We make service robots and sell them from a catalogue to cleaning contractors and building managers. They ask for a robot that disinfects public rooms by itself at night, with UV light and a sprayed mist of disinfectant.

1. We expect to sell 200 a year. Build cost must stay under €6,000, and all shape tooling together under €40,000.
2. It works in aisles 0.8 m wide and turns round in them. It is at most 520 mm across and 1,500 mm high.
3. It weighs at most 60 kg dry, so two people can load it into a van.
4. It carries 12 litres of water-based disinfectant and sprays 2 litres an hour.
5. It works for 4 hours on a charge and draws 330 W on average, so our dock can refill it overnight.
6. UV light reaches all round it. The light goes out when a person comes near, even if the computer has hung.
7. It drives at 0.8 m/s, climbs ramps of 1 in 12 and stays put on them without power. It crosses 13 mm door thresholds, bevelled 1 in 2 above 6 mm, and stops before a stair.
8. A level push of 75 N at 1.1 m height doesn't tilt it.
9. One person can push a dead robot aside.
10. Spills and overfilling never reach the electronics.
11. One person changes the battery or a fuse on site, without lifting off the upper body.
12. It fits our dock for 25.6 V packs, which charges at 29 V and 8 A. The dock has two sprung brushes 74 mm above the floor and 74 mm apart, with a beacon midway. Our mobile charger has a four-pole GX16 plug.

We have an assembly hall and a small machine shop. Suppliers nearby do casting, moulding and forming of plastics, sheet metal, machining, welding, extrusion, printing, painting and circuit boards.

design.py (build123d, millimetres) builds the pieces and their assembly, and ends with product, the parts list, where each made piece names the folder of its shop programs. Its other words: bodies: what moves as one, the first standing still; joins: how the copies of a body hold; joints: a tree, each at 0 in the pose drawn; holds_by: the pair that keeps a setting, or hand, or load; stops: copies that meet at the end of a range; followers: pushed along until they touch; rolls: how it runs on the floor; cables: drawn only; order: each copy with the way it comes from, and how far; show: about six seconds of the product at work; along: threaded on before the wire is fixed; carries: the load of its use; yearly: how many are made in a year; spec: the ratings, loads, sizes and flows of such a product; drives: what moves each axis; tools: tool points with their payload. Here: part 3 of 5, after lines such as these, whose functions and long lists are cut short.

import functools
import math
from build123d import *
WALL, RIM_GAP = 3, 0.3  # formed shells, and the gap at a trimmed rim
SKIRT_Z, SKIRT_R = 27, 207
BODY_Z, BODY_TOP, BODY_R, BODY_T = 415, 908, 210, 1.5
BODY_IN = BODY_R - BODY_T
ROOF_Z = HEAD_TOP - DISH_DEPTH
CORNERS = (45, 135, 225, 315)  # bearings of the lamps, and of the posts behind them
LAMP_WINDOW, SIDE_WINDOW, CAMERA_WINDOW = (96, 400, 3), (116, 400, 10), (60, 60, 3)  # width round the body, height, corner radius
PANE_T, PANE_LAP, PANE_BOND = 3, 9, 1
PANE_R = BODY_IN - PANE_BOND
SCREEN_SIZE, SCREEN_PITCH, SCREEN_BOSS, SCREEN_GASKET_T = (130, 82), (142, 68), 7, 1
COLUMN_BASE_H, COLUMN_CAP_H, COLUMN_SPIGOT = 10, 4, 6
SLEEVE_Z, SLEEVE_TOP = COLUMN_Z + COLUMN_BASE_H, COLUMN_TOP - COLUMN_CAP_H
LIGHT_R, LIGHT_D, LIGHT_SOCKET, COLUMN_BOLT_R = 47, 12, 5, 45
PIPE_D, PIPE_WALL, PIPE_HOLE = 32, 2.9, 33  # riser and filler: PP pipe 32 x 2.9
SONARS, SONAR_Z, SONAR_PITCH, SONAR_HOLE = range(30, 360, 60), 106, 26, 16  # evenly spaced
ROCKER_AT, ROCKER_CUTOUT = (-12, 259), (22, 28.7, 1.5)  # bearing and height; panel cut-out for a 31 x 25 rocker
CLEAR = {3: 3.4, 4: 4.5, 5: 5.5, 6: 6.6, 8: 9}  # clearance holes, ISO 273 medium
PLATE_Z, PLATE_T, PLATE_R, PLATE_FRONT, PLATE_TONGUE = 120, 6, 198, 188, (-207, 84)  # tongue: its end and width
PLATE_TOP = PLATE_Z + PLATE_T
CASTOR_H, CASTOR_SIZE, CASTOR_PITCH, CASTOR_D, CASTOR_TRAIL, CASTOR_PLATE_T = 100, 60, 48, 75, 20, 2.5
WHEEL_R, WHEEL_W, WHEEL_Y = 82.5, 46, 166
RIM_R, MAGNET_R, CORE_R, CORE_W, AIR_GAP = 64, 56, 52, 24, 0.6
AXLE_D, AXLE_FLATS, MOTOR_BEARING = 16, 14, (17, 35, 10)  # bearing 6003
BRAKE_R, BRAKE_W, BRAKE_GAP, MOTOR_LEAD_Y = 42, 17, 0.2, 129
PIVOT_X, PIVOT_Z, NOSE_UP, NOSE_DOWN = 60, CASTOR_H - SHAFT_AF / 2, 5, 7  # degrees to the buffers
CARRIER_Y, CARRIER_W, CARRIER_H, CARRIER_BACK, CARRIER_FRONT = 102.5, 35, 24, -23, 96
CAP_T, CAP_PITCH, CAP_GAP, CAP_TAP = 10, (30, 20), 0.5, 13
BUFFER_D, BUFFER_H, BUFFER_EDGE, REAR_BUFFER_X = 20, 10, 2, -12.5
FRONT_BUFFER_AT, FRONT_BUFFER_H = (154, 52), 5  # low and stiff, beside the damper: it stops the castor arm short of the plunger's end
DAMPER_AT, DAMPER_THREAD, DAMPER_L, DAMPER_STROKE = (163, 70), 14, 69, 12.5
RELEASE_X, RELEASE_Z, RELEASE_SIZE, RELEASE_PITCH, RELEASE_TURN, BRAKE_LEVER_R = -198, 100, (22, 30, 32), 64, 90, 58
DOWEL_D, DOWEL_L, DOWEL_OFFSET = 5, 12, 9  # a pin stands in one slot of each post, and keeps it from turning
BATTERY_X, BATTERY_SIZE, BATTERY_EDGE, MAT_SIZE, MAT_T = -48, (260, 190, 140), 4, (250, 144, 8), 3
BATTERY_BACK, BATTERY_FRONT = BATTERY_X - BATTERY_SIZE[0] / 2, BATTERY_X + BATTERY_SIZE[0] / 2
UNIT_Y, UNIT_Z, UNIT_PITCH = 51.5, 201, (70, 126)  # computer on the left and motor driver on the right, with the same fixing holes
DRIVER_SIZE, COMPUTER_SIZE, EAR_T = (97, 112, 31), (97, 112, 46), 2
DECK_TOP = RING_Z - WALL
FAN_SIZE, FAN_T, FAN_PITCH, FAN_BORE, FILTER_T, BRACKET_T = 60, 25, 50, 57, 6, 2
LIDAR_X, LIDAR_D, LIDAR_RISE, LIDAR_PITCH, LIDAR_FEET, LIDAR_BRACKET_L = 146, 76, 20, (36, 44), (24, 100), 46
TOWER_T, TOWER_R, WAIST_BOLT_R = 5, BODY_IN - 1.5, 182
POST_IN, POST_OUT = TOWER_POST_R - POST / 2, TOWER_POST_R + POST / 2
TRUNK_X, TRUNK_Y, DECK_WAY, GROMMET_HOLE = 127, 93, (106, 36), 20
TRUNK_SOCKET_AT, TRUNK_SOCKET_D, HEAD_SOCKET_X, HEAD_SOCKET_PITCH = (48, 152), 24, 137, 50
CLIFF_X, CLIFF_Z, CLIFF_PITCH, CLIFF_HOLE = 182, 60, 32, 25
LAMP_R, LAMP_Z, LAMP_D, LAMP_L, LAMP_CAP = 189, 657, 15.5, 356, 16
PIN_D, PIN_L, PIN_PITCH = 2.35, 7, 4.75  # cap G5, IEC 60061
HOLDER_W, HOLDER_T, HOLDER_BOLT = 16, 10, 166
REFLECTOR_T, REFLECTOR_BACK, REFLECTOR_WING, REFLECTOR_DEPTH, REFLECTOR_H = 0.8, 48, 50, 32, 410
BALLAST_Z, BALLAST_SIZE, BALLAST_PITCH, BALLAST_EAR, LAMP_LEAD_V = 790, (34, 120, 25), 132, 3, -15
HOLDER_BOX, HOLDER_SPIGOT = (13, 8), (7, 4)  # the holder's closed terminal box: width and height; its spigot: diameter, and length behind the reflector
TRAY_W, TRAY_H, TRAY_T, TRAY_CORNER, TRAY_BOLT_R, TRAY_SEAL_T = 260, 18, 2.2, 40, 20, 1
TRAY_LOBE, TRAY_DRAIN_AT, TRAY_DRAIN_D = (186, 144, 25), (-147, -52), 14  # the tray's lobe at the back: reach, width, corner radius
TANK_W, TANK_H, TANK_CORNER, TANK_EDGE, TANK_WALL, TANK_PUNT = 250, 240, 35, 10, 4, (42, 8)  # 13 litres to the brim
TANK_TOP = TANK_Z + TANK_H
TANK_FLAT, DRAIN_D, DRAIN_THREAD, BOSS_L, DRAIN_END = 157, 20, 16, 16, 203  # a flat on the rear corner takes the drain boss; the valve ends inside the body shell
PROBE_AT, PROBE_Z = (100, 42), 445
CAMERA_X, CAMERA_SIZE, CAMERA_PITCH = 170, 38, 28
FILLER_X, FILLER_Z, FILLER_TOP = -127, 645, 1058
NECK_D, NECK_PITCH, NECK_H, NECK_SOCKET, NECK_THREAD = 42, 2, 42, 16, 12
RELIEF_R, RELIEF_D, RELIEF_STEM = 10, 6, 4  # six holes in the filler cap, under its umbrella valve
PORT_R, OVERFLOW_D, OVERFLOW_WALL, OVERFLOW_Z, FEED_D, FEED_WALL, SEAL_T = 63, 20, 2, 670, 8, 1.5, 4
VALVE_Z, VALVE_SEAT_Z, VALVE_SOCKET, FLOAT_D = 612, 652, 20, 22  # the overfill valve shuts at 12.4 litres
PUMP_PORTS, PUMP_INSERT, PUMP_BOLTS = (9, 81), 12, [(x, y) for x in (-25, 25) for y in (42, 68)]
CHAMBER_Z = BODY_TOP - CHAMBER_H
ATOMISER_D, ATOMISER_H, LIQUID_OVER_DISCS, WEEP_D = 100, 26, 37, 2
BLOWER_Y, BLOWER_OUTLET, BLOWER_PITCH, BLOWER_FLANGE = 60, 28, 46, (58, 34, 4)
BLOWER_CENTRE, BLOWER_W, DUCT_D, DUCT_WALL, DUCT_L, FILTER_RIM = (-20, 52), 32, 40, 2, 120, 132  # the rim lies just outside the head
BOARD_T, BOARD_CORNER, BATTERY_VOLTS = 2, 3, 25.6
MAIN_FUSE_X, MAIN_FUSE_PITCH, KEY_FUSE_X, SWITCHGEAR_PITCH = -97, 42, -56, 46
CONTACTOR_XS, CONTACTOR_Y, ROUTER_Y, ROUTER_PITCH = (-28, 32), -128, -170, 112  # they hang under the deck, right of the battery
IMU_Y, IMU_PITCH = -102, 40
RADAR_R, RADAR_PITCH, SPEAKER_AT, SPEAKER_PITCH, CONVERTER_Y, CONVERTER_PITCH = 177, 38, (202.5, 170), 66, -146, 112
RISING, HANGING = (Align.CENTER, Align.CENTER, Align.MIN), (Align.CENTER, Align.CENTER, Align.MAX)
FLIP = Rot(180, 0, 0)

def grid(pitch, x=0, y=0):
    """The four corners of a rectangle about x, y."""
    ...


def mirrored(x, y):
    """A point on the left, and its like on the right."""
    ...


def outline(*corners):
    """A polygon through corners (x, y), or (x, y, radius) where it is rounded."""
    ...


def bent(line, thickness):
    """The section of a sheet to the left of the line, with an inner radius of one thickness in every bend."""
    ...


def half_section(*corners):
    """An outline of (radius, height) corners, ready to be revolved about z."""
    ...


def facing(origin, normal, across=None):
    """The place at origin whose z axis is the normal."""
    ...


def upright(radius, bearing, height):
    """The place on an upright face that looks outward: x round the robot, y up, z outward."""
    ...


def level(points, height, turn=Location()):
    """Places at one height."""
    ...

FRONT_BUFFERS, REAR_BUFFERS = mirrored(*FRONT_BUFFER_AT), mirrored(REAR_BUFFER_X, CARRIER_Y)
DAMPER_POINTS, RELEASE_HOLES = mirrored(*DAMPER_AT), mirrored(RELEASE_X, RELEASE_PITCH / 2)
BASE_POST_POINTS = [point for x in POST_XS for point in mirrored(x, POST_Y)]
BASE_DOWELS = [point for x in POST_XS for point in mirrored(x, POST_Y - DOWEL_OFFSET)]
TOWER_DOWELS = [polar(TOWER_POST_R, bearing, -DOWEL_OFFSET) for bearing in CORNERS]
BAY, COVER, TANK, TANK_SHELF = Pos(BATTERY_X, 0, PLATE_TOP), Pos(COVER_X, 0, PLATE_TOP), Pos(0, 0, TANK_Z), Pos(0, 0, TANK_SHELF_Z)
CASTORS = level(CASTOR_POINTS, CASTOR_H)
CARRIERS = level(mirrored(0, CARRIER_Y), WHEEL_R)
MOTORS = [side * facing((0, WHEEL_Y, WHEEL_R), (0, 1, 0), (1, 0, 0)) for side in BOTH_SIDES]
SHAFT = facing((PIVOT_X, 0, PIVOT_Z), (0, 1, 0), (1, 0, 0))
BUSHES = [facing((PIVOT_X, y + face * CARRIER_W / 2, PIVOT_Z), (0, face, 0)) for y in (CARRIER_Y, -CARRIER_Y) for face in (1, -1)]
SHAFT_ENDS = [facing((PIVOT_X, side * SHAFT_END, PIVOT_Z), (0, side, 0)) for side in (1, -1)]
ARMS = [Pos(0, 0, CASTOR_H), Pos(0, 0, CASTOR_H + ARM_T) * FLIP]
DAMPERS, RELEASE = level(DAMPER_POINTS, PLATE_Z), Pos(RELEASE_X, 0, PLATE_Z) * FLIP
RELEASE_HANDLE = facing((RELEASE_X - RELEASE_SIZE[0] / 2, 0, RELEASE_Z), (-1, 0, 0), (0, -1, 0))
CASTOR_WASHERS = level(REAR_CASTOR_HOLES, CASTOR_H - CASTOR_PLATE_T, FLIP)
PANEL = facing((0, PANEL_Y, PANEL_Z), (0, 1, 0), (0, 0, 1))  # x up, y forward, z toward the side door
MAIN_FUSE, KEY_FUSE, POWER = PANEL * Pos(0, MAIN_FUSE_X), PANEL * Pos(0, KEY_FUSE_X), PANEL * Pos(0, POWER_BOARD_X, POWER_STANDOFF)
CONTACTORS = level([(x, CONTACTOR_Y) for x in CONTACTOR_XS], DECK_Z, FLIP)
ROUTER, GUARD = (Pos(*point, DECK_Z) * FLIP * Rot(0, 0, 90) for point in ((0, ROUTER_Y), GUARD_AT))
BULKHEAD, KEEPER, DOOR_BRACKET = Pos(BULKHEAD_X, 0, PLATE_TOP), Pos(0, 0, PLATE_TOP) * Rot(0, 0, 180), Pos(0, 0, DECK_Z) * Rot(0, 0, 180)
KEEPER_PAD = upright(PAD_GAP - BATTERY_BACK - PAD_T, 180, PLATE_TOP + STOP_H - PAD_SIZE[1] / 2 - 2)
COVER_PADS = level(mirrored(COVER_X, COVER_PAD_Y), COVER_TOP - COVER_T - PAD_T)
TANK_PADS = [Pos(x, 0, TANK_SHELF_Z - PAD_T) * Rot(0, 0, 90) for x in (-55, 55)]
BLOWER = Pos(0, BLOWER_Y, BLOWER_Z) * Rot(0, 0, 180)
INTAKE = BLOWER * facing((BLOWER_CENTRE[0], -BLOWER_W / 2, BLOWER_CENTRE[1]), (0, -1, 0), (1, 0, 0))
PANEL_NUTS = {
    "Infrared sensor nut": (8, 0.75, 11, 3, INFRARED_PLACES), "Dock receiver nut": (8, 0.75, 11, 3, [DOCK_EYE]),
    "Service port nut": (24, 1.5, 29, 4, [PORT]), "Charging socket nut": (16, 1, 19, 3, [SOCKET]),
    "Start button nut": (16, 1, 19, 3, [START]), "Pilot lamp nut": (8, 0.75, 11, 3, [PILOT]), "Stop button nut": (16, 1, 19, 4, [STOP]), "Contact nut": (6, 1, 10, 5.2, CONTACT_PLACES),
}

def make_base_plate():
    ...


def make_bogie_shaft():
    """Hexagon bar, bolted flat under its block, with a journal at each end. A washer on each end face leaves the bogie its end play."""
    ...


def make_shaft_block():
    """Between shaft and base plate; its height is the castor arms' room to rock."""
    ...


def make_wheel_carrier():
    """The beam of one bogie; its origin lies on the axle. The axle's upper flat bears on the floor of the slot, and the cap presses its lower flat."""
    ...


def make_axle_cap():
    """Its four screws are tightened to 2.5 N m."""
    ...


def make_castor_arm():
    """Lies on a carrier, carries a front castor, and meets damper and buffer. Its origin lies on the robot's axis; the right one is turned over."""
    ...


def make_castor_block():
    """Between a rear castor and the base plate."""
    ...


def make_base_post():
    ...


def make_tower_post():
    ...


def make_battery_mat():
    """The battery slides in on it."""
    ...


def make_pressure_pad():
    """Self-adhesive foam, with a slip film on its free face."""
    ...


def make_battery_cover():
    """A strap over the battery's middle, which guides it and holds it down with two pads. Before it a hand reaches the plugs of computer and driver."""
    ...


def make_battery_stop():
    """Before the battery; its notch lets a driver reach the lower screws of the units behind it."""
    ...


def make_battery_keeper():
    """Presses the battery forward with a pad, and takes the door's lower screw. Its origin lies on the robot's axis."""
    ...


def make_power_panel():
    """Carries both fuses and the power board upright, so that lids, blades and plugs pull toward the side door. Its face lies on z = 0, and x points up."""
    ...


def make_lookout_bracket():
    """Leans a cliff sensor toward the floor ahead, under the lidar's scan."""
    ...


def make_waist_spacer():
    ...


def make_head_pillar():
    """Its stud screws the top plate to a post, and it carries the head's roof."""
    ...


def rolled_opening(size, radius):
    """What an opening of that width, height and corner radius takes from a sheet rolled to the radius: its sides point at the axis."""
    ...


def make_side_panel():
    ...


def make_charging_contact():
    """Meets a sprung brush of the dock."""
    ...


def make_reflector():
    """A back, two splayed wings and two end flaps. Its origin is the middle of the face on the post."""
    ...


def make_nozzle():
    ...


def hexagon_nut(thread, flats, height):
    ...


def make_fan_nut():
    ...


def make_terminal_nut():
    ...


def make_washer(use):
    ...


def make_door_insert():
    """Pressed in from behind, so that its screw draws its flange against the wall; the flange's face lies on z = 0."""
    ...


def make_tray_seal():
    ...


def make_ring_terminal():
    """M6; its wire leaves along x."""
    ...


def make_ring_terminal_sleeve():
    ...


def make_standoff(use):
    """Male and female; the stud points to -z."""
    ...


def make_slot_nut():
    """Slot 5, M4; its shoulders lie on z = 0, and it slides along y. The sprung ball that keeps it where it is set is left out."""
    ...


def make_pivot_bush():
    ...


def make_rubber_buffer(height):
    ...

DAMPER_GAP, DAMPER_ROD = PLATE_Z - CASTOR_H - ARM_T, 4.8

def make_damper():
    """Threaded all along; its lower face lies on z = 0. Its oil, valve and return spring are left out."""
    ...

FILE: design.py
def make_damper_plunger():
    """A plain rod with a rounded end; it has the damper's origin."""
    radius = DAMPER_ROD / 2
    with BuildPart() as plunger:
        revolve(half_section((0, -DAMPER_GAP), (radius, -DAMPER_GAP, 1), (radius, 4), (4.95, 4), (4.95, 8), (0, 8)), Axis.Z)
    return plunger.part


def make_damper_nut():
    return hexagon_nut(DAMPER_THREAD, 17, 5)


def make_dowel():
    with BuildPart() as pin:
        Cylinder(DOWEL_D / 2, DOWEL_L, align=RISING)
        chamfer(pin.edges().filter_by(GeomType.CIRCLE), 0.3)
    return pin.part


def make_o_ring(bore):
    with BuildPart() as ring:
        Torus(bore / 2 + 1, 1)
    return ring.part


def grommet(bore, hole, wall, funnel=0.5):
    """Its flange lies on z = 0, and its lip behind the wall; both mouths are wider by the funnel."""
    with BuildPart() as rubber:
        revolve(half_section((bore / 2, 0), (bore / 2 + funnel, 2.5), (hole / 2 + 3, 2.5, 1), (hole / 2 + 3, 0), (hole / 2, 0), (hole / 2, -wall), (hole / 2 + 1, -wall),
                             (hole / 2 - 1, -wall - 2.5), (bore / 2 + funnel, -wall - 2.5), (bore / 2, -wall)), Axis.Z)
    return rubber.part


def make_cable_grommet():
    return grommet(16, GROMMET_HOLE, TOWER_T)


def make_pane_tape(window):
    """A frame of foam tape between a pane and the body shell, which takes up their unlike growth in heat."""
    width, height, corner = window
    with BuildPart() as tape:
        Cylinder(BODY_IN, height + 4 * PANE_LAP)
        Hole(PANE_R)
        add(rolled_opening((width + 2 * PANE_LAP, height + 2 * PANE_LAP, corner), BODY_R), mode=Mode.INTERSECT)
        add(rolled_opening(window, BODY_R), mode=Mode.SUBTRACT)
    return tape.part


def make_pipe_seal(diameter, wall=TANK_WALL):
    return grommet(diameter - (1.6 if diameter > FEED_D else 1.2), diameter + 2 * SEAL_T, wall, 2.5)


# ================================================================ hub motor; its axis is z, and its axle points to -z
STATOR_SLOTS, SIDE_T = 27, 4
CORE_BORE_R, SLOT_R, TOOTH_W, TIP_T, SLOT_OPENING, YOKE_T = 34, 38, 6, 1.5, 2, 3.5
SIDE_Z, BEARING_Z = WHEEL_W / 2 - SIDE_T, 10  # inner face of the side covers, inner face of the bearings
AXLE_SHOULDER = CARRIER_Y + CARRIER_W / 2 - WHEEL_Y
AXLE_END = AXLE_SHOULDER - CARRIER_W
BRAKE_Z, LEAD_WAY = AXLE_SHOULDER + 1, facing((0, 0, MOTOR_LEAD_Y - WHEEL_Y), (0, -1, 0))  # the cable leaves upward through the brake
WINDING_WAY = facing((0, 0, -6), (0, -1, 0))  # and enters the axle between web and inner bearing


def stator_slots():
    """The room between parallel teeth; one slot lies on x."""
    with BuildSketch() as slots:
        Circle(CORE_R - TIP_T)
        Circle(SLOT_R, mode=Mode.SUBTRACT)
        with PolarLocations(CORE_R / 2, STATOR_SLOTS, 180 / STATOR_SLOTS):
            Rectangle(CORE_R, TOOTH_W, mode=Mode.SUBTRACT)
    return slots.sketch


def make_motor_core():
    """The slots are open, for the winding's needle."""
    with BuildPart() as core:
        Cylinder(CORE_R, CORE_W)
        Hole(CORE_BORE_R)
        extrude(stator_slots(), CORE_W, both=True, mode=Mode.SUBTRACT)
        with PolarLocations(CORE_R - TIP_T, STATOR_SLOTS):
            Box(4 * TIP_T, SLOT_OPENING, CORE_W, mode=Mode.SUBTRACT)
    return core.part


def make_motor_stator():
    """The axle, with the web that carries the core. The inner bearing, the cover and the brake go on over its flats."""
    seat = MOTOR_BEARING[0] / 2
    with BuildPart() as stator:
        revolve(half_section((0, AXLE_END), (AXLE_D / 2, AXLE_END), (AXLE_D / 2, AXLE_SHOULDER), (seat, AXLE_SHOULDER), (seat, -BEARING_Z),
                             (11, -BEARING_Z), (11, -2), (CORE_BORE_R, -2), (CORE_BORE_R, 2), (11, 2), (11, BEARING_Z),
                             (seat, BEARING_Z), (seat, BEARING_Z + MOTOR_BEARING[2]), (0, BEARING_Z + MOTOR_BEARING[2])), Axis.Z)
        with Locations(*[(0, side * (AXLE_FLATS / 2 + 2), AXLE_SHOULDER) for side in (-1, 1)]):
            Box(AXLE_D, 4, CARRIER_W, align=HANGING, mode=Mode.SUBTRACT)
        with Locations((0, 0, -2)):  # the cable's way
            Cylinder(7 / 2, -AXLE_END, align=HANGING, mode=Mode.SUBTRACT)
        with Locations(LEAD_WAY, WINDING_WAY):
            Cylinder(6.5 / 2, AXLE_D, align=RISING, mode=Mode.SUBTRACT)
    return stator.part


def make_motor_brake():
    """Coil, springs and armature, keyed on the axle."""
    with BuildPart() as brake:
        with Locations((0, 0, BRAKE_Z)):
            Cylinder(BRAKE_R, BRAKE_W, align=RISING)
        Hole(MOTOR_BEARING[0] / 2)
        with Locations(LEAD_WAY):
            Cylinder(6.5 / 2, BRAKE_R, align=RISING, mode=Mode.SUBTRACT)
    return brake.part


BRAKE_LEVERS = [facing((0, side * (WHEEL_Y + BRAKE_Z + BRAKE_W), WHEEL_R), (0, -side, 0), (-1, 0, 0)) for side in (1, -1)]  # x astern, z inboard
CABLE_STOP_L = 10


def make_brake_lever():
    """The hand release: a stirrup with an arm, whose wire pulls the armature off the disc. It stands at rest."""
    with BuildPart() as lever:
        with BuildSketch(Plane.XY.offset(1)):
            Circle(BRAKE_R + 3)
            Rectangle(BRAKE_LEVER_R + 6, 12, align=(Align.MIN, Align.CENTER))
            Circle(BRAKE_R, mode=Mode.SUBTRACT)
            split(bisect_by=Plane.YZ.offset(-4))
        extrude(amount=4)
        with Locations((BRAKE_LEVER_R, 0, 1)):
            Cylinder(1.5 / 2, BRAKE_W + CABLE_STOP_L - 1, align=RISING)
    return lever.part


def make_brake_cable_stop():
    """On the brake's housing, with the adjuster for the cable's sheath. It has the lever's origin."""
    with BuildPart() as stop:
        with BuildSketch(Plane.XY.offset(BRAKE_W)):
            Rectangle(BRAKE_LEVER_R + 6, 14, align=(Align.MIN, Align.CENTER))
            Circle(BRAKE_R, mode=Mode.SUBTRACT)
        extrude(amount=-3)
        with Locations((BRAKE_LEVER_R, 0, BRAKE_W)):
            Cylinder(8 / 2, CABLE_STOP_L, align=RISING)
            Hole(2 / 2)
    return stop.part


def make_motor_brake_disc():
    """Riveted to the cover, with its lining."""
    with BuildPart() as disc:
        with Locations((0, 0, -WHEEL_W / 2)):
            Cylinder(BRAKE_R - 2, -WHEEL_W / 2 - BRAKE_Z - BRAKE_W - BRAKE_GAP, align=HANGING)
        Hole(26)
    return disc.part


def make_motor_winding():
    with BuildPart() as winding:
        extrude(stator_slots(), CORE_W / 2, both=True)
        for side in (-1, 1):  # end turns
            revolve(half_section((CORE_R - 15, side * CORE_W / 2), (CORE_R - 1, side * CORE_W / 2), (CORE_R - 1, side * (CORE_W / 2 + 5), 3), (CORE_R - 15, side * (CORE_W / 2 + 5), 3)), Axis.Z)
    return winding.part


def make_motor_encoder():
    """The board with the Hall sensors and the encoder's head, on the stator's web."""
    with BuildPart() as board:
        with Locations((0, 0, 2)):
            Cylinder(32, BOARD_T, align=RISING)
        with Locations((19.5, 0, 2)):
            Box(6, 8, 7, align=RISING)
        Hole(12)
    return board.part


def make_motor_rotor():
    seat, outer = MOTOR_BEARING[1] / 2, WHEEL_W / 2
    with BuildPart() as rotor:
        revolve(half_section((0, outer), (RIM_R, outer), (RIM_R, -SIDE_Z), (MAGNET_R, -SIDE_Z), (MAGNET_R, SIDE_Z), (seat + 4, SIDE_Z), (seat + 4, BEARING_Z), (seat, BEARING_Z),
                             (seat, BEARING_Z + MOTOR_BEARING[2]), (seat - 2, BEARING_Z + MOTOR_BEARING[2]), (seat - 2, outer - 2), (0, outer - 2)), Axis.Z)
        with Locations((0, 0, outer)), PolarLocations(40, 6):
            Cylinder(12, 1.5, align=HANGING, mode=Mode.SUBTRACT)
        Cylinder(MAGNET_R + YOKE_T, CORE_W, mode=Mode.SUBTRACT)
    return rotor.part


def make_motor_yoke():
    """The steel ring behind the magnets, cast into the rim."""
    with BuildPart() as yoke:
        Cylinder(MAGNET_R + YOKE_T, CORE_W)
        Hole(MAGNET_R)
    return yoke.part


def make_motor_magnets():
    with BuildPart() as magnets:
        Cylinder(MAGNET_R, CORE_W)
        Hole(CORE_R + AIR_GAP)
    return magnets.part


def make_motor_cover():
    """With the lip seal and its six screws."""
    seat, outer, lip = MOTOR_BEARING[1] / 2, -WHEEL_W / 2, MOTOR_BEARING[0] / 2 + 0.1
    with BuildPart() as cover:
        revolve(half_section((lip, outer), (RIM_R, outer), (RIM_R, -SIDE_Z), (seat + 4, -SIDE_Z), (seat + 4, -BEARING_Z), (seat, -BEARING_Z), (seat, -BEARING_Z - MOTOR_BEARING[2]),
                             (seat - 2, -BEARING_Z - MOTOR_BEARING[2]), (seat - 2, outer + 2), (lip, outer + 2)), Axis.Z)
        with Locations((0, 0, outer)), PolarLocations(RIM_R - 5, 6):
            Cylinder(3.5, 1.5, align=HANGING)
    return cover.part


def bearing_ring(inside, outside):
    with BuildPart() as ring:
        Cylinder(outside / 2, MOTOR_BEARING[2], align=RISING)
        Hole(inside / 2)
    return ring.part


def make_bearing_inner_ring():
    return bearing_ring(MOTOR_BEARING[0], 22.8)


def make_bearing_outer_ring():
    return bearing_ring(22.9, MOTOR_BEARING[1])


def make_tyre():
    with BuildPart() as tyre:
        revolve(half_section((RIM_R, -WHEEL_W / 2), (WHEEL_R, -WHEEL_W / 2, 12), (WHEEL_R, WHEEL_W / 2, 12), (RIM_R, WHEEL_W / 2)), Axis.Z)
        for z in (-7, 7):  # tread
            revolve(half_section(*grid((4, 2), WHEEL_R, z)[:2], *reversed(grid((4, 2), WHEEL_R, z)[2:])), Axis.Z, mode=Mode.SUBTRACT)
    return tyre.part


# ================================================================ swivel castor; the plate's top lies on z = 0, and the wheel trails at -x
CASTOR_RACE, CASTOR_HUB, CASTOR_AXLE, CASTOR_TREAD = (40, 10), 26, 8, 22
CASTOR_CROWN = -CASTOR_PLATE_T - CASTOR_RACE[1]
CASTOR_CENTRE = (-CASTOR_TRAIL, 0, CASTOR_D / 2 - CASTOR_H)


def make_castor_plate():
    with BuildPart() as plate:
        with BuildSketch():
            RectangleRounded(CASTOR_SIZE, CASTOR_SIZE, 5)
            with GridLocations(CASTOR_PITCH, CASTOR_PITCH, 2, 2):
                Circle(6.2 / 2, mode=Mode.SUBTRACT)
        extrude(amount=-CASTOR_PLATE_T)
        race, pin = CASTOR_CROWN + CASTOR_RACE[1] / 2 + 0.1, CASTOR_CROWN - CASTOR_PLATE_T - 0.1  # upper ball race, and the riveted king pin
        revolve(half_section((0, -CASTOR_PLATE_T), (14.4, -CASTOR_PLATE_T), (18.4, race), (4, race), (4, pin), (5.8, pin), (3.6, pin - 1.8), (0, pin - 1.8)), Axis.Z)
    return plate.part


def make_castor_fork():
    leg = CASTOR_HUB / 2
    with BuildPart() as fork:
        extrude(Plane.YZ * bent([(-leg, -CASTOR_H), (-leg, CASTOR_CROWN - CASTOR_PLATE_T), (leg, CASTOR_CROWN - CASTOR_PLATE_T), (leg, -CASTOR_H)], CASTOR_PLATE_T), CASTOR_D, both=True)
        extrude(Plane.XZ * outline((20, CASTOR_CROWN), (20, CASTOR_CROWN - 8), (7 - CASTOR_TRAIL, CASTOR_CENTRE[2] - 10, 6), (-11 - CASTOR_TRAIL, CASTOR_CENTRE[2] - 10, 6), (-20, CASTOR_CROWN)),
                CASTOR_D, both=True, mode=Mode.INTERSECT)
        with Locations((0, 0, CASTOR_CROWN)):  # lower ball race
            Cone(CASTOR_RACE[0] / 2, 18.4, CASTOR_RACE[1] / 2, align=RISING)
            Hole(4.1, 5)
        with Locations(Pos(CASTOR_CENTRE) * Rot(90, 0, 0)):
            Cylinder(CASTOR_AXLE / 2, CASTOR_HUB + 9)
    return fork.part


def make_castor_wheel():
    with BuildPart() as wheel:
        with Locations(Pos(CASTOR_CENTRE) * Rot(90, 0, 0)):
            Cylinder(CASTOR_D / 2, CASTOR_TREAD)
            fillet(wheel.edges().filter_by(GeomType.CIRCLE), 3)
            Cylinder(11, CASTOR_HUB - 0.4)
            Hole(CASTOR_AXLE / 2 + 0.1)
    return wheel.part


# ================================================================ electric units
def eared_case(size, holes, thread, fins=0, ear=EAR_T):
    """A case that stands on z = 0, on a plate with screw holes; fins run along x on its top."""
    reach = [max(size[k], 2 * max(hole[k] for hole in holes) + 2.4 * thread) for k in (0, 1)]
    with BuildPart() as case:
        Box(*size, align=RISING)
        fillet(case.edges().filter_by(Axis.Z), 2)
        with BuildSketch():
            RectangleRounded(*reach, 2)
            with Locations(*holes):
                Circle(CLEAR[thread] / 2, mode=Mode.SUBTRACT)
        extrude(amount=ear)
        for k in range(fins):
            with Locations((0, 7 * (k - (fins - 1) / 2), size[2])):
                Box(size[0] - 30, 4, 3, align=HANGING, mode=Mode.SUBTRACT)
    return case.part


def ears(pitch):
    return [(-pitch / 2, 0), (pitch / 2, 0)]


BATTERY_PLUG, BATTERY_GRIP = (55, 225, (16, 48, 24)), (-30, 205, (24, 100, 12))  # y, height and size, on the face toward the door
FUSE_SIZE = (64, 30, 26)  # round a MIDI link of 41, on two M5 studs 30 apart, with a ring lug at each end
CONTACTOR_SIZE, ROUTER_SIZE, IMU_SIZE = (32, 30, 32), (44, 98, 24), (28, 36, 14)
KEY_FUSE_SIZE, GUARD_SIZE = (28, 20, 16), (34, 20, 20)
RADAR_SIZE, SPEAKER_SIZE, CONVERTER_SIZE, CLIFF_SIZE = (10, 28, 34), (20, 54, 52), (98, 56, 30), (16, 22, 18)
HEAD_SOCKET_SIZE, HEAD_PLUG_SIZE, TRUNK_BARREL, TRUNK_PLUG_H = (24, 36, 22), (22, 32, 24), 20, 48


def make_battery():
    with BuildPart() as battery:
        Box(*BATTERY_SIZE, align=RISING)
        fillet(battery.edges().filter_by(Axis.Z), 8)
        chamfer(battery.edges().group_by(Axis.Z)[-1], BATTERY_EDGE)  # leads it in under the cover's pads
        for y, height, size in (BATTERY_PLUG, BATTERY_GRIP):
            with Locations((-(BATTERY_SIZE[0] + size[0]) / 2, y, height - PLATE_TOP - MAT_T)):
                Box(*size)
        with Locations((-BATTERY_SIZE[0] / 2 - 9, y, height - PLATE_TOP - MAT_T)):  # for the fingers
            Box(18, size[1] - 16, size[2], mode=Mode.SUBTRACT)
    return battery.part


def make_main_fuse():
    return eared_case(FUSE_SIZE, mirrored(0, MAIN_FUSE_PITCH / 2), 4)


RELEASE_SPINDLE = (8, 12)  # diameter, and length in the case


def make_brake_release():
    """Its cam draws both wires by 6, goes over centre there, and works its switch; the inside is left out."""
    with BuildPart() as case:
        add(eared_case(RELEASE_SIZE, mirrored(0, RELEASE_PITCH / 2), 4))
        with Locations(RELEASE.inverse() * RELEASE_HANDLE):
            Hole(RELEASE_SPINDLE[0] / 2 + 0.05, RELEASE_SPINDLE[1])
    return case.part


def make_brake_release_handle():
    """Level while the brakes work, upright when they are off. It snaps into the case through the skirt."""
    diameter, depth = RELEASE_SPINDLE
    with BuildPart() as handle:
        revolve(half_section((0, -depth), (diameter / 2, -depth), (diameter / 2, 11), (8, 11), (8, 24, 2), (0, 24)), Axis.Z)
        with BuildSketch(Plane.XY.offset(17)):
            SlotOverall(56, 9)
        extrude(amount=8)
    return handle.part


def make_key_fuse():
    return eared_case(KEY_FUSE_SIZE, ears(SWITCHGEAR_PITCH), 4)


def make_charge_guard():
    return eared_case(GUARD_SIZE, ears(SWITCHGEAR_PITCH), 4)


def make_contactor():
    return eared_case(CONTACTOR_SIZE, ears(SWITCHGEAR_PITCH), 4)


def make_router():
    return eared_case(ROUTER_SIZE, [(y, x) for x, y in ears(ROUTER_PITCH)], 4)


def make_motor_driver():
    return eared_case(DRIVER_SIZE, grid(UNIT_PITCH), 4, fins=4)


def make_computer():
    return eared_case(COMPUTER_SIZE, grid(UNIT_PITCH), 4, fins=15)


def make_inertial_sensor():
    return eared_case(IMU_SIZE, ears(IMU_PITCH), 4)


def make_atomiser_driver():
    return eared_case(CONVERTER_SIZE, ears(CONVERTER_PITCH), 4, fins=6)


def make_presence_radar():
    return eared_case(RADAR_SIZE, [(y, x) for x, y in ears(RADAR_PITCH)], 3)


def make_cliff_sensor():
    with BuildPart() as sensor:
        add(eared_case(CLIFF_SIZE, [(y, x) for x, y in ears(CLIFF_PITCH)], 3))
        with Locations(*level([(0, -4), (0, 4)], CLIFF_SIZE[2])):
            Hole(2.5, 1)
    return sensor.part


def make_speaker():
    with BuildPart() as speaker:
        add(eared_case(SPEAKER_SIZE, [(y, x) for x, y in ears(SPEAKER_PITCH)], 4))
        with Locations(upright(SPEAKER_SIZE[0] / 2, 0, 30)):
            Cone(7, 19, 5, align=HANGING, mode=Mode.SUBTRACT)
    return speaker.part


def make_ballast():
    return eared_case(BALLAST_SIZE, [(y, x) for x, y in ears(BALLAST_PITCH)], 4, ear=BALLAST_EAR)


def make_trunk_socket():
    """Its flange lies on the deck; a key in its mouth clocks the plug."""
    with BuildPart() as socket:
        revolve(half_section((0, -TRUNK_BARREL), (TRUNK_SOCKET_D / 2, -TRUNK_BARREL), (TRUNK_SOCKET_D / 2, 0), (15, 0), (15, 3), (11, 3), (11, 14), (9, 14), (9, 3), (0, 3)), Axis.Z)
        with Locations((8.5, 0, 3)):
            Box(2, 2, 11, align=RISING)
    return socket.part


def make_trunk_socket_nut():
    return hexagon_nut(TRUNK_SOCKET_D, 29, 4)


def make_trunk_plug():
    """With its bayonet collar; it has the socket's origin."""
    with BuildPart() as plug:
        revolve(half_section((0, 3), (8.9, 3), (8.9, 14), (11, 14), (11, 5), (14, 5), (14, 22), (11, 24), (11, TRUNK_PLUG_H, 1), (0, TRUNK_PLUG_H)), Axis.Z)
        with Locations((8.5, 0, 3)):
            Box(2.2, 2.2, 11, align=RISING, mode=Mode.SUBTRACT)
    return plug.part


def head_plug_nose(play):
    """One corner is cut off, so that it goes in one way only."""
    x, y = HEAD_PLUG_SIZE[0] / 2 - 3 + play, HEAD_PLUG_SIZE[1] / 2 - 3 + play
    return Pos(0, 0, HEAD_SOCKET_SIZE[2]) * outline((-x, -y), (x, -y), (x, y - 4), (x - 4, y), (-x, y))


def make_head_socket():
    with BuildPart() as socket:
        add(eared_case(HEAD_SOCKET_SIZE, mirrored(0, HEAD_SOCKET_PITCH / 2), 4))
        extrude(head_plug_nose(0.1), -9, mode=Mode.SUBTRACT)
    return socket.part


def make_head_plug():
    """It has the socket's origin."""
    with BuildPart() as plug:
        with Locations((0, 0, HEAD_SOCKET_SIZE[2])):
            Box(*HEAD_PLUG_SIZE, align=RISING)
        fillet(plug.edges().filter_by(Axis.Z), 2)
        extrude(head_plug_nose(0), -8)
    return plug.part


def make_fan_frame():
    """Its struts lie at z = 0."""
    with BuildPart() as frame:
        with BuildSketch():
            RectangleRounded(FAN_SIZE, FAN_SIZE, 4)
            Circle(FAN_BORE / 2, mode=Mode.SUBTRACT)
            with GridLocations(FAN_PITCH, FAN_PITCH, 2, 2):
                Circle(4.3 / 2, mode=Mode.SUBTRACT)
        extrude(amount=FAN_T)
        Cylinder(15.5, 3, align=RISING)
        with PolarLocations(22, 3, 30):
            Box(15, 3, 3, align=RISING)
    return frame.part


def make_fan_filter():
    """A finger guard round a washable mat; the mat is left out."""
    with BuildPart() as frame:
        with BuildSketch():
            RectangleRounded(FAN_SIZE, FAN_SIZE, 4)
            Circle(FAN_BORE / 2, mode=Mode.SUBTRACT)
        extrude(amount=FILTER_T)
        with BuildSketch(Plane.XY.offset(1)):
            with GridLocations(4, 0, 13, 1):
                Rectangle(1, FAN_SIZE)
        extrude(amount=FILTER_T - 2)
        with GridLocations(FAN_PITCH, FAN_PITCH, 2, 2):
            Hole(4.3 / 2)
    return frame.part


def make_fan_rotor():
    with BuildPart() as rotor:
        with Locations((0, 0, 3)):
            Cylinder(15.5, 20, align=RISING)
        with Locations(*[Rot(0, 0, k * 360 / 7) * Pos(20.5, 0, 14) * Rot(-35, 0, 0) for k in range(7)]):
            Box(13, 1.2, 18)
    return rotor.part


LIDAR_BASE_H, LIDAR_HEAD_H = 20, 20


def make_lidar_base():
    with BuildPart() as base:
        Cylinder(LIDAR_D / 2, LIDAR_BASE_H, align=RISING)
        with Locations(*grid(LIDAR_PITCH)):
            Cylinder(3 / 2, 8, align=RISING, mode=Mode.SUBTRACT)
    return base.part


def make_lidar_head():
    with BuildPart() as head:
        revolve(half_section((0, LIDAR_BASE_H), (LIDAR_D / 2 - 2, LIDAR_BASE_H), (LIDAR_D / 2 - 4, LIDAR_BASE_H + LIDAR_HEAD_H, 4), (0, LIDAR_BASE_H + LIDAR_HEAD_H)), Axis.Z)
    return head.part


def make_camera():
    with BuildPart() as camera:
        Box(CAMERA_SIZE, CAMERA_SIZE, 20, align=RISING)
        fillet(camera.edges().filter_by(Axis.Z), 3)
        Cylinder(9, 32, align=RISING)
        with Locations(*ears(CAMERA_PITCH)):
            Cylinder(3 / 2, 7, align=RISING, mode=Mode.SUBTRACT)
    return camera.part


# ================================================================ parts in the shells' walls; the outer face lies on z = 0
SONAR_BODY = (46, 20, 8)
SONAR_SEAT = -WALL - SONAR_BODY[0] ** 2 / (8 * SKIRT_R)
BARRELS = {"Infrared sensor": 14, "Dock receiver": 14, "Service port": 20, "Charging socket": 16, "Start button": 22, "Pilot lamp": 16, "Stop button": 9.5}  # lengths behind the face


def make_sonar_sleeve():
    with BuildPart() as sleeve:
        with Locations((0, 0, SONAR_SEAT)):
            Box(*SONAR_BODY[:2], 2, align=HANGING)
            with GridLocations(SONAR_PITCH, 0, 2, 1):
                Cylinder(SONAR_HOLE / 2 + 0.15, -SONAR_SEAT, align=RISING)
                Hole(SONAR_HOLE / 2 - 1, 10)
    return sleeve.part


def make_sonar():
    with BuildPart() as sonar:
        with Locations((0, 0, SONAR_SEAT - 2)):
            Box(*SONAR_BODY, align=HANGING)
            with GridLocations(SONAR_PITCH, 0, 2, 1):
                Cylinder(SONAR_HOLE / 2 - 1, 1 - SONAR_SEAT, align=RISING)
    return sonar.part


def barrel(use):
    with BuildPart() as threaded:
        Cylinder(PANEL_NUTS[use + " nut"][0] / 2, BARRELS[use], align=HANGING)
    return threaded.part


def make_infrared_sensor():
    with BuildPart() as sensor:
        with BuildSketch():
            SlotOverall(28, 11)
        extrude(amount=2)
        add(barrel("Infrared sensor"))
        with Locations((0, 0, 2)), GridLocations(8.5, 0, 3, 1):
            Hole(2.8, 1)
    return sensor.part


def make_dock_receiver():
    """Two eyes behind a divider, which steer the contacts onto the dock's beacon."""
    with BuildPart() as receiver:
        with BuildSketch():
            SlotOverall(24, 12)
        extrude(amount=3)
        add(barrel("Dock receiver"))
        with Locations((0, 0, 3)), GridLocations(9, 0, 2, 1):
            Hole(3.5, 2)
    return receiver.part


def make_service_port():
    with BuildPart() as port:
        with BuildSketch():
            RectangleRounded(44, 32, 3)
        extrude(amount=2.5)
        add(barrel("Service port"))
        for y, size in ((-3, (12, 10)), (6, (13, 5))):  # RJ45 and USB-A
            with Locations((0, y, 2.5)):
                Box(*size, 12, align=HANGING, mode=Mode.SUBTRACT)
    return port.part


GX_NOSE, GX_BORE, GX_DEPTH, GX_KEYWAY = 9.5, 13.2, 10.5, (2.2, 1.2)  # the face for a GX16-4 plug
GX_PINS, GX_PIN_CIRCLE, GX_PIN_D, GX_PIN_L = 4, 7.6, 1.5, 8.5


def make_charging_socket():
    with BuildPart() as socket:
        Cylinder(19 / 2, 2, align=RISING)
        Cylinder(16 / 2, GX_NOSE, align=RISING)
        add(barrel("Charging socket"))
        with Locations((0, 0, GX_NOSE)):
            Hole(GX_BORE / 2, GX_DEPTH)
            with Locations((0, GX_BORE / 2)):
                Box(*GX_KEYWAY, GX_DEPTH, align=HANGING, mode=Mode.SUBTRACT)
        with Locations((0, 0, GX_NOSE - GX_DEPTH)), PolarLocations(GX_PIN_CIRCLE / 2, GX_PINS, start_angle=45):
            Cylinder(GX_PIN_D / 2, GX_PIN_L, align=RISING)
    return socket.part


def make_start_button():
    with BuildPart() as button:
        Cone(18 / 2, 16 / 2, 1.8, align=RISING)
        Cylinder(12 / 2, 2.6, align=RISING)
        add(barrel("Start button"))
    return button.part


def make_pilot_lamp():
    with BuildPart() as lamp:
        revolve(half_section((0, 0), (5, 0), (5, 1.2), (2.8, 1.2), (2.8, 3.4, 2), (0, 3.4)), Axis.Z)
        add(barrel("Pilot lamp"))
    return lamp.part


ROCKER_DEPTH = 20


def make_main_switch():
    width, height, corner = ROCKER_CUTOUT
    with BuildPart() as switch:
        with BuildSketch():
            RectangleRounded(25, 31, 1)
        extrude(amount=2.2)
        with BuildSketch():
            RectangleRounded(width - 0.3, height - 0.3, corner)
        extrude(amount=-ROCKER_DEPTH)
        end = height / 2 - 0.2
        extrude(Plane.YZ * outline((-end - 0.6, -WALL - 0.15), (end + 0.6, -WALL - 0.15), (end, -11), (-end, -11)), 5, both=True)  # snap wedges
        with Locations((0, 0, 2.2)):
            Box(20, 26, 3, align=HANGING, mode=Mode.SUBTRACT)
    return switch.part


def make_main_switch_rocker():
    with BuildPart() as rocker:
        extrude(Plane.YZ * outline((-13, -0.8), (13, -0.8), (13, 2.6), (0, 2.8), (-13, 6)), 10, both=True)
    return rocker.part


STOP_COLLAR, STOP_TRAVEL, STOP_DEPTH, STOP_BLOCK = (20, 5), 4, 28, (8.8, 17.8)


def make_stop_button_body():
    with BuildPart() as body:
        Cylinder(STOP_COLLAR[0] / 2, STOP_COLLAR[1], align=RISING)
        add(barrel("Stop button"))
        with Locations((0, 0, STOP_COLLAR[1])):
            Hole(6.7, 5)
    return body.part


def make_stop_button_head():
    with BuildPart() as head:
        revolve(half_section((0, STOP_TRAVEL), (6.6, STOP_TRAVEL), (6.6, 13), (15, 13, 1.5), (15, 27, 7), (0, 27)), Axis.Z)
    return head.part


def make_stop_button_contacts():
    """A coupling, two contact blocks and their solder tabs."""
    coupling, (width, length) = BARRELS["Stop button"] + 6, STOP_BLOCK
    with BuildPart() as contacts:
        with Locations((0, 0, -BARRELS["Stop button"])):
            Box(STOP_COLLAR[0], STOP_COLLAR[0], 6, align=HANGING)
        fillet(contacts.edges().filter_by(Axis.Z), 2)
        with Locations((0, 0, -coupling)), GridLocations(width, 0, 2, 1):
            Box(width - 0.3, length, STOP_DEPTH - coupling, align=HANGING)
        with Locations((0, 0, -STOP_DEPTH)), GridLocations(width, length - 1.6 * 2.8, 2, 2):
            Box(2.8, 0.5, 6, align=HANGING)
    return contacts.part


def make_screen_glass():
    with BuildPart() as glass:
        with Locations((0, 0, -WALL - 0.7)):
            Box(*SCREEN_SIZE, 2, align=HANGING)
    return glass.part


def make_screen_case():
    with BuildPart() as case:
        with Locations((0, 0, -WALL - 2.7)):
            Box(*SCREEN_SIZE, 13, align=HANGING)
        with BuildSketch(Plane.XY.offset(-WALL - SCREEN_BOSS)):  # clamping flange
            RectangleRounded(SCREEN_PITCH[0] + 8, SCREEN_PITCH[1] + 8, 4)
            with Locations(*grid(SCREEN_PITCH)):
                Circle(3.2 / 2, mode=Mode.SUBTRACT)
        extrude(amount=-3)
    return case.part


# ================================================================ lamps
LAMP_RISE = LAMP_R - POST_OUT - REFLECTOR_T


def make_uv_lamp():
    """Its axis is z."""
    with BuildPart() as lamp:
        glass, end = LAMP_L / 2 - LAMP_CAP, LAMP_L / 2 - 0.2
        half = [(LAMP_D / 2, glass - 10), (6.5, glass), (7.2, glass), (7.2, end), (0, end)]
        revolve(half_section(*[(r, -z) for r, z in reversed(half)], *half), Axis.Z)
        with GridLocations(0, PIN_PITCH, 1, 2):
            Cylinder(PIN_D / 2, LAMP_L + 2 * PIN_L)
    return lamp.part


def make_lamp_holder():
    """G5: the pins go down the slot, and a quarter turn locks them. Its origin lies on the reflector, under the lamp's end."""
    foot = LAMP_L / 2 - HOLDER_BOLT
    with BuildPart() as holder:
        extrude(Plane.XZ * outline((-HOLDER_W / 2, 0), (HOLDER_W / 2, 0), (HOLDER_W / 2, LAMP_RISE + 8, 7), (-HOLDER_W / 2, LAMP_RISE + 8, 7)), HOLDER_T, (0, 1, 0))
        with BuildSketch():
            with Locations((0, -foot)):
                SlotCenterToCenter(6, 10, rotation=90)
                Rectangle(10, foot, align=(Align.CENTER, Align.MIN))
                Circle(CLEAR[4] / 2, mode=Mode.SUBTRACT)
        extrude(amount=EAR_T)
        with BuildSketch(Plane.XZ):
            with Locations((0, LAMP_RISE)):
                Circle((PIN_PITCH + PIN_D) / 2 + 0.02)
                Rectangle(PIN_D + 0.3, 10, align=(Align.CENTER, Align.MIN))
        extrude(amount=-PIN_L - 0.5, mode=Mode.SUBTRACT)
    return holder.part


def make_lamp_holder_box():
    """The holder's terminals lie closed in it, and its spigot takes the lead through the reflector. It has the holder's origin."""
    (width, height), (diameter, length) = HOLDER_BOX, HOLDER_SPIGOT
    with BuildPart() as box:
        with Locations((-(HOLDER_W + width) / 2, HOLDER_T / 2, 0)):
            Box(width, HOLDER_T, height, align=RISING)
        with Locations((LAMP_LEAD_V, HOLDER_T / 2, 0)):
            Cylinder(diameter / 2, REFLECTOR_T + length, align=HANGING)
    return box.part


LIGHT_L = SLEEVE_TOP - COLUMN_SPIGOT + LIGHT_SOCKET - ROOF_Z - 0.3


def make_column_light():
    with BuildPart() as light:
        Cylinder(LIGHT_D / 2, LIGHT_L, align=RISING)
        chamfer(light.edges().filter_by(GeomType.CIRCLE), 0.8)
    return light.part


# ================================================================ liquid units
PUMP_AXIS = sum(PUMP_PORTS) / 2


def make_pump():
    """Its origin lies on the shelf, under its push-in ports."""
    with BuildPart() as pump:
        with Locations((0, 0, PUMP_AXIS)):
            Box(44, 44, 44)
            fillet(pump.edges().filter_by(Axis.Y), 8)
            Cylinder(16 / 2, PUMP_PORTS[1] - PUMP_PORTS[0])
        with Locations(facing((0, 22, PUMP_AXIS), (0, 1, 0))):  # motor
            Cylinder(38 / 2, 66, align=RISING)
        with Locations((0, 55, 0)):  # foot
            Box(60, 38, EAR_T, align=RISING)
            Box(22, 38, PUMP_AXIS, align=RISING)
        with Locations(*PUMP_BOLTS):
            Hole(CLEAR[4] / 2, 5)
        with Locations(Pos(0, 0, PUMP_PORTS[1]), Pos(0, 0, PUMP_PORTS[0]) * FLIP):
            CounterSinkHole(FEED_D / 2, FEED_D / 2 + 2.5, PUMP_INSERT, 90)
        Hole(FEED_D / 2 - FEED_WALL)
    return pump.part


def make_strainer():
    with BuildPart() as strainer:
        revolve(half_section((0, -22), (7, -22, 2), (7, 10), (FEED_D / 2, 10), (FEED_D / 2, 0), (3, 0), (3, -20), (0, -20)), Axis.Z)
        with Locations(*[upright(0, bearing, -12) for bearing in (0, 60, 120)]):
            Box(1, 14, 16, mode=Mode.SUBTRACT)
    return strainer.part

def make_level_switch():
    """A rod from the tank's top, with a switching point near each end; so no port but the drain lies under the liquid."""
    tip = PROBE_Z - TANK_TOP
    with BuildPart() as switch:
        revolve(half_section((0, tip), (FEED_D / 2, tip + 4), (FEED_D / 2, 2.5), (8, 2.5), (8, 14, 1), (0, 14)), Axis.Z)
    return switch.part


def make_overfill_valve():
    """A ball in a cage, under a push-in socket for the overflow pipe. In a full tank the ball shuts it, and what is poured on shows in the filler."""
    low, seat, floor = VALVE_Z - TANK_TOP, VALVE_SEAT_Z - TANK_TOP, OVERFLOW_Z - TANK_TOP
    outer, bore, socket, cage, top = PIPE_D / 2, OVERFLOW_D / 2 - OVERFLOW_WALL, OVERFLOW_D / 2, FLOAT_D / 2 + 2, floor + VALVE_SOCKET
    with BuildPart() as valve:
        revolve(half_section((0, low), (outer - 2, low), (outer, low + 4), (outer, 2.5), (outer + 3, 2.5), (outer + 3, 4.5), (outer, 4.5), (outer, top), (socket + 4, top), (socket, top - 5),
                             (socket, floor), (bore, floor), (bore, seat + 4), (cage, seat - 1), (cage, low + 2), (0, low + 2)), Axis.Z)
        with Locations((0, 0, low + 6)), PolarLocations(0, 2, angular_range=180):
            Box(PIPE_D, 10, seat - low - 8, align=RISING, mode=Mode.SUBTRACT)
        with Locations((0, 0, low + 1.5 + FLOAT_D / 2)):
            Sphere(FLOAT_D / 2)
    return valve.part


def make_drain_boss():
    """Spun onto the tank's flat, where its flange bears all round."""
    with BuildPart() as boss:
        revolve(half_section((DRAIN_THREAD / 2, -TANK_WALL), (DRAIN_D / 2, -TANK_WALL), (DRAIN_D / 2, 0), (15, 0), (15, 4), (12, 4), (12, BOSS_L), (DRAIN_THREAD / 2, BOSS_L)), Axis.Z)
    return boss.part


def make_drain_valve():
    """The self-closing plug half of the coupling, tightened by its hexagon before the tank goes in. The hose's half, with the release sleeve, reaches it through the body shell.

    Its origin is its sealing face."""
    end = DRAIN_END - TANK_FLAT - BOSS_L
    with BuildPart() as valve:
        with BuildSketch():
            RegularPolygon(22 / 2, 6, major_radius=False)
        extrude(amount=8)
        revolve(half_section((0, -12), (DRAIN_THREAD / 2, -12), (DRAIN_THREAD / 2, 11), (6, 11), (6, 14), (7.5, 15), (7.5, 18), (6, 18), (6, end, 1), (0, end)), Axis.Z)
        with Locations((0, 0, end - 4)):
            Cylinder(3, end + 8, align=HANGING, mode=Mode.SUBTRACT)
    return valve.part


TRAY_DRAIN_L = TRAY_T + TOWER_T + 23


def make_tray_drain():
    """Its flange and seal lie on the tray's floor."""
    with BuildPart() as fitting:
        revolve(half_section((6, 1), (10, 1), (10, 0), (TRAY_DRAIN_D / 2, 0), (TRAY_DRAIN_D / 2, 16 - TRAY_DRAIN_L), (6, 16 - TRAY_DRAIN_L), (5.5, -TRAY_DRAIN_L), (4.8, -TRAY_DRAIN_L), (5, 0)), Axis.Z)
    return fitting.part


def make_tray_drain_nut():
    return hexagon_nut(TRAY_DRAIN_D, 19, 5)


def make_atomiser():
    """Six discs in wells; a hollow stud takes its lead through the chamber's floor."""
    with BuildPart() as atomiser:
        Cylinder(ATOMISER_D / 2, ATOMISER_H + 2, align=RISING)
        fillet(atomiser.edges().sort_by(Axis.Z)[-1], 2)
        Cylinder(16 / 2, 14, align=HANGING)
        with Locations((0, 0, ATOMISER_H + 2)), PolarLocations(31, 6):
            Cone(10, 12, 2, align=HANGING, mode=Mode.SUBTRACT)
    return atomiser.part


def make_atomiser_nut():
    return hexagon_nut(16, 22, 5)


def make_float_switch():
    with BuildPart() as switch:
        revolve(half_section((0, -14), (4, -14), (4, 0), (8, 0), (8, 4), (3, 4), (3, 36), (9, 36, 2), (9, 54, 2), (3, 54), (3, 62), (0, 62)), Axis.Z)
    return switch.part


def make_float_switch_nut():
    return hexagon_nut(8, 13, 4)


def make_blower():
    """Its outlet flange lies on z = 0, and it draws air in at -y."""
    x, z = BLOWER_CENTRE
    with BuildPart() as blower:
        with BuildSketch():
            RectangleRounded(*BLOWER_FLANGE)
        extrude(amount=7)
        for wall, mode in ((0, Mode.ADD), (2, Mode.SUBTRACT)):  # volute and duct
            with BuildSketch(Plane.XZ):
                with Locations((x, z)):
                    Circle(37 - wall)
                with Locations((0, -wall)):
                    Rectangle(32 - 2 * wall, z + wall, align=(Align.CENTER, Align.MIN))
            extrude(amount=BLOWER_W / 2 - wall, both=True, mode=mode)
        with BuildSketch(Plane.XZ.offset(-14)):  # rotor
            with Locations((x, z)):
                Circle(13)
                with PolarLocations(27, 16):
                    Rectangle(8, 1)
        extrude(amount=24)
        with Locations(BLOWER.inverse() * INTAKE):  # spigot for the duct
            Cylinder(DUCT_D / 2 - DUCT_WALL - 0.15, 10, align=RISING)
            with Locations((0, 0, -3)):
                Cylinder(DUCT_D / 2 - 2 * DUCT_WALL, 13, align=RISING, mode=Mode.SUBTRACT)
        with Locations(*ears(BLOWER_PITCH)):
            Cylinder(4 / 2, 7, align=RISING, mode=Mode.SUBTRACT)
    return blower.part


def make_intake_filter():
    """A slotted plug, pushed through the head's wall into the duct, whose origin it has. Its washable fleece is left out."""
    outer, start = DUCT_D / 2 - DUCT_WALL + 0.2, DUCT_L - 20
    with BuildPart() as plug:
        revolve(half_section((outer - 2, start), (outer - 1, start), (outer, start + 3), (outer, FILTER_RIM), (outer + 4, FILTER_RIM), (outer + 4, FILTER_RIM + 4, 1), (0, FILTER_RIM + 4),
                             (0, FILTER_RIM + 2), (outer - 2, FILTER_RIM + 2)), Axis.Z)
        with Locations((0, 0, FILTER_RIM + 2)), GridLocations(0, 6, 1, 4):
            Box(22, 4.5, 2, align=RISING, mode=Mode.SUBTRACT)
    return plug.part


def make_filler_cap():
    """Its origin lies on the neck's mouth."""
    with BuildPart() as cap:
        revolve(half_section((RELIEF_STEM / 2, 0), (NECK_D / 2, 0), (NECK_D / 2, -NECK_THREAD), (NECK_D / 2 + 3, -NECK_THREAD), (NECK_D / 2 + 3, 3, 1.5), (RELIEF_STEM / 2, 3)), Axis.Z)
        with Locations((0, 0, -NECK_THREAD)), PolarLocations(NECK_D / 2 + 4, 12):
            Cylinder(2, NECK_THREAD + 3, align=RISING, mode=Mode.SUBTRACT)
        with PolarLocations(RELIEF_R, 6):
            Hole(RELIEF_D / 2)
    return cap.part


def make_relief_valve():
    """A silicone umbrella on the cap, whose origin it has. An overfill lifts its rim at 2 kPa and runs into the filler well, so the tank bears 8 kPa at most. The tank breathes through its stem."""
    stem, rim = RELIEF_STEM / 2, RELIEF_R + RELIEF_D / 2 + 2
    with BuildPart() as valve:
        revolve(half_section((0.75, -4), (stem, -4), (stem + 1, 0), (stem, 0), (stem, 3), (rim, 3), (rim, 3.6), (stem, 5), (0.75, 5)), Axis.Z)
    return valve.part


# ================================================================ assembly
MOTOR_BEARINGS = [motor * turn * Pos(0, 0, BEARING_Z) for motor in MOTORS for turn in (Location(), FLIP)]
LAMPS = [Rot(0, 0, bearing) * Pos(LAMP_R, 0, LAMP_Z) for bearing in CORNERS]
CHAMBER_FLOOR = CHAMBER_Z + WALL
NECK = Pos(FILLER_X, 0, FILLER_TOP - NECK_SOCKET)
LIDAR = Pos(LIDAR_X, 0, DECK_TOP + LIDAR_RISE)
TRUNK_SOCKET, HEAD_SOCKET = Pos(*TRUNK_SOCKET_AT, DECK_TOP), Pos(HEAD_SOCKET_X, 0, BODY_TOP)

if __name__ == "__main__":
    castor_plate = make_castor_plate()
    castor_fork = make_castor_fork()
    castor_wheel = make_castor_wheel()
    wheel_carrier = make_wheel_carrier()
    castor_block = make_castor_block()
    castor_arm = make_castor_arm()
    castor_washer = make_washer("Castor washer")
    pivot_washer = make_washer("Pivot washer")
    damper = make_damper()
    damper_plunger = make_damper_plunger()
    damper_nut = make_damper_nut()
    brake_lever = make_brake_lever()
    brake_cable_stop = make_brake_cable_stop()
    pivot_bush = make_pivot_bush()
    rubber_buffer = make_rubber_buffer(BUFFER_H)
    front_buffer = make_rubber_buffer(FRONT_BUFFER_H)
    axle_cap = make_axle_cap()
    hub_motor_stator = make_motor_stator()
    hub_motor_core = make_motor_core()
    hub_motor_winding = make_motor_winding()
    hub_motor_encoder = make_motor_encoder()
    hub_motor_rotor = make_motor_rotor()
    hub_motor_yoke = make_motor_yoke()
    hub_motor_magnets = make_motor_magnets()
    hub_motor_cover = make_motor_cover()
    hub_motor_brake = make_motor_brake()
    hub_motor_brake_disc = make_motor_brake_disc()
    bearing_inner_ring = make_bearing_inner_ring()
    bearing_outer_ring = make_bearing_outer_ring()
    tyre = make_tyre()
    ring_terminal = make_ring_terminal()
    ring_terminal_sleeve = make_ring_terminal_sleeve()
    side_panel_tape = make_pane_tape(SIDE_WINDOW)
    terminal_nut = make_terminal_nut()
    tray_seal = make_tray_seal()
    base_post = make_base_post()
    post_dowel = make_dowel()
    lookout_bracket = make_lookout_bracket()
    pressure_pad = make_pressure_pad()
    contactor = make_contactor()
    power_board_standoff = make_standoff("Power board standoff")
    cliff_sensor = make_cliff_sensor()
    cliff_sensor_standoff = make_standoff("Cliff sensor standoff")
    door_insert = make_door_insert()
    fan_nut = make_fan_nut()
    skirt_standoff = make_standoff("Skirt standoff")
    ultrasonic_sensor = make_sonar()
    ultrasonic_sensor_sleeve = make_sonar_sleeve()
    infrared_sensor = make_infrared_sensor()
    charging_contact = make_charging_contact()
    waist_spacer = make_waist_spacer()
    cable_grommet = make_cable_grommet()
    waist_standoff = make_standoff("Waist standoff")
    tower_post = make_tower_post()
    tower_slot_nut = make_slot_nut()
    small_seal = make_pipe_seal(FEED_D)
    ballast = make_ballast()
    reflector = make_reflector()
    lamp_holder = make_lamp_holder()
    lamp_holder_box = make_lamp_holder_box()
    uv_lamp = make_uv_lamp()
    head_pillar = make_head_pillar()
    side_panel = make_side_panel()
    tower_board_standoff = make_standoff("Tower board standoff")
    presence_radar = make_presence_radar()
    column_light = make_column_light()
    nozzle = make_nozzle()
    assembly = Compound(children=[
        Pos(0, 0, PLATE_Z) * make_base_plate(),  # Base plate-1
        *[at * castor_plate for at in CASTORS],  # Castor plate
        *[at * castor_fork for at in CASTORS],  # Castor fork
        *[at * castor_wheel for at in CASTORS],  # Castor wheel
        *[at * castor_block for at in CASTORS[2:]],  # Castor block
        *[at * castor_washer for at in CASTOR_WASHERS],  # Castor washer
        *[at * castor_arm for at in ARMS],  # Castor arm
        Pos(PIVOT_X, 0, CASTOR_H) * make_shaft_block(),  # Shaft block-1
        SHAFT * make_bogie_shaft(),  # Bogie shaft-1
        *[at * wheel_carrier for at in CARRIERS],  # Wheel carrier
        *[at * pivot_bush for at in BUSHES],  # Pivot bush
        *[at * pivot_washer for at in SHAFT_ENDS],  # Pivot washer
        *[at * damper for at in DAMPERS],  # Damper
        *[at * damper_plunger for at in DAMPERS],  # Damper plunger
        *[at * damper_nut for at in level(DAMPER_POINTS, PLATE_TOP)],  # Damper nut
        *[at * rubber_buffer for at in level(REAR_BUFFERS, PLATE_Z, FLIP)],  # Rubber buffer
        *[at * front_buffer for at in level(FRONT_BUFFERS, PLATE_Z, FLIP)],  # Front buffer
        *[at * axle_cap for at in [carrier * Pos(0, 0, -AXLE_FLATS / 2 - CAP_T) for carrier in CARRIERS]],  # Axle cap
        *[at * hub_motor_stator for at in MOTORS],  # Hub motor stator
        *[at * hub_motor_core for at in MOTORS],  # Hub motor core
        *[at * hub_motor_winding for at in MOTORS],  # Hub motor winding
        *[at * hub_motor_encoder for at in MOTORS],  # Hub motor encoder
        *[at * hub_motor_rotor for at in MOTORS],  # Hub motor rotor
        *[at * hub_motor_yoke for at in MOTORS],  # Hub motor yoke
        *[at * hub_motor_magnets for at in MOTORS],  # Hub motor magnets
        *[at * hub_motor_cover for at in MOTORS],  # Hub motor cover
        *[at * hub_motor_brake for at in MOTORS],  # Hub motor brake
        *[at * hub_motor_brake_disc for at in MOTORS],  # Hub motor brake disc
        *[at * brake_lever for at in BRAKE_LEVERS],  # Brake lever
        *[at * brake_cable_stop for at in BRAKE_LEVERS],  # Brake cable stop
        RELEASE * make_brake_release(),  # Brake release-1
        RELEASE_HANDLE * make_brake_release_handle(),  # Brake release handle-1
        *[at * bearing_inner_ring for at in MOTOR_BEARINGS],  # Bearing inner ring
        *[at * bearing_outer_ring for at in MOTOR_BEARINGS],  # Bearing outer ring
        *[at * tyre for at in MOTORS],  # Tyre
        *[at * base_post for at in level(BASE_POST_POINTS, PLATE_TOP)],  # Base post
        *[at * post_dowel for at in level(BASE_DOWELS, PLATE_Z) + level(TOWER_DOWELS, BODY_Z)],  # Post dowel
        GUARD * make_charge_guard(),  # Charge guard-1
        BAY * make_battery_mat(),  # Battery mat-1
        BAY * Pos(0, 0, MAT_T) * make_battery(),  # Battery-1
        COVER * make_battery_cover(),  # Battery cover-1
        Pos(BATTERY_FRONT, 0, PLATE_TOP) * make_battery_stop(),  # Battery stop-1
        KEEPER * make_battery_keeper(),  # Battery keeper-1
        *[at * pressure_pad for at in [KEEPER_PAD, *TANK_PADS, *COVER_PADS]],  # Pressure pad
        PANEL * make_power_panel(),  # Power panel-1
        MAIN_FUSE * make_main_fuse(),  # Main fuse-1
        KEY_FUSE * make_key_fuse(),  # Key fuse-1
        *[at * contactor for at in CONTACTORS],  # Contactor
        ROUTER * make_router(),  # Router-1
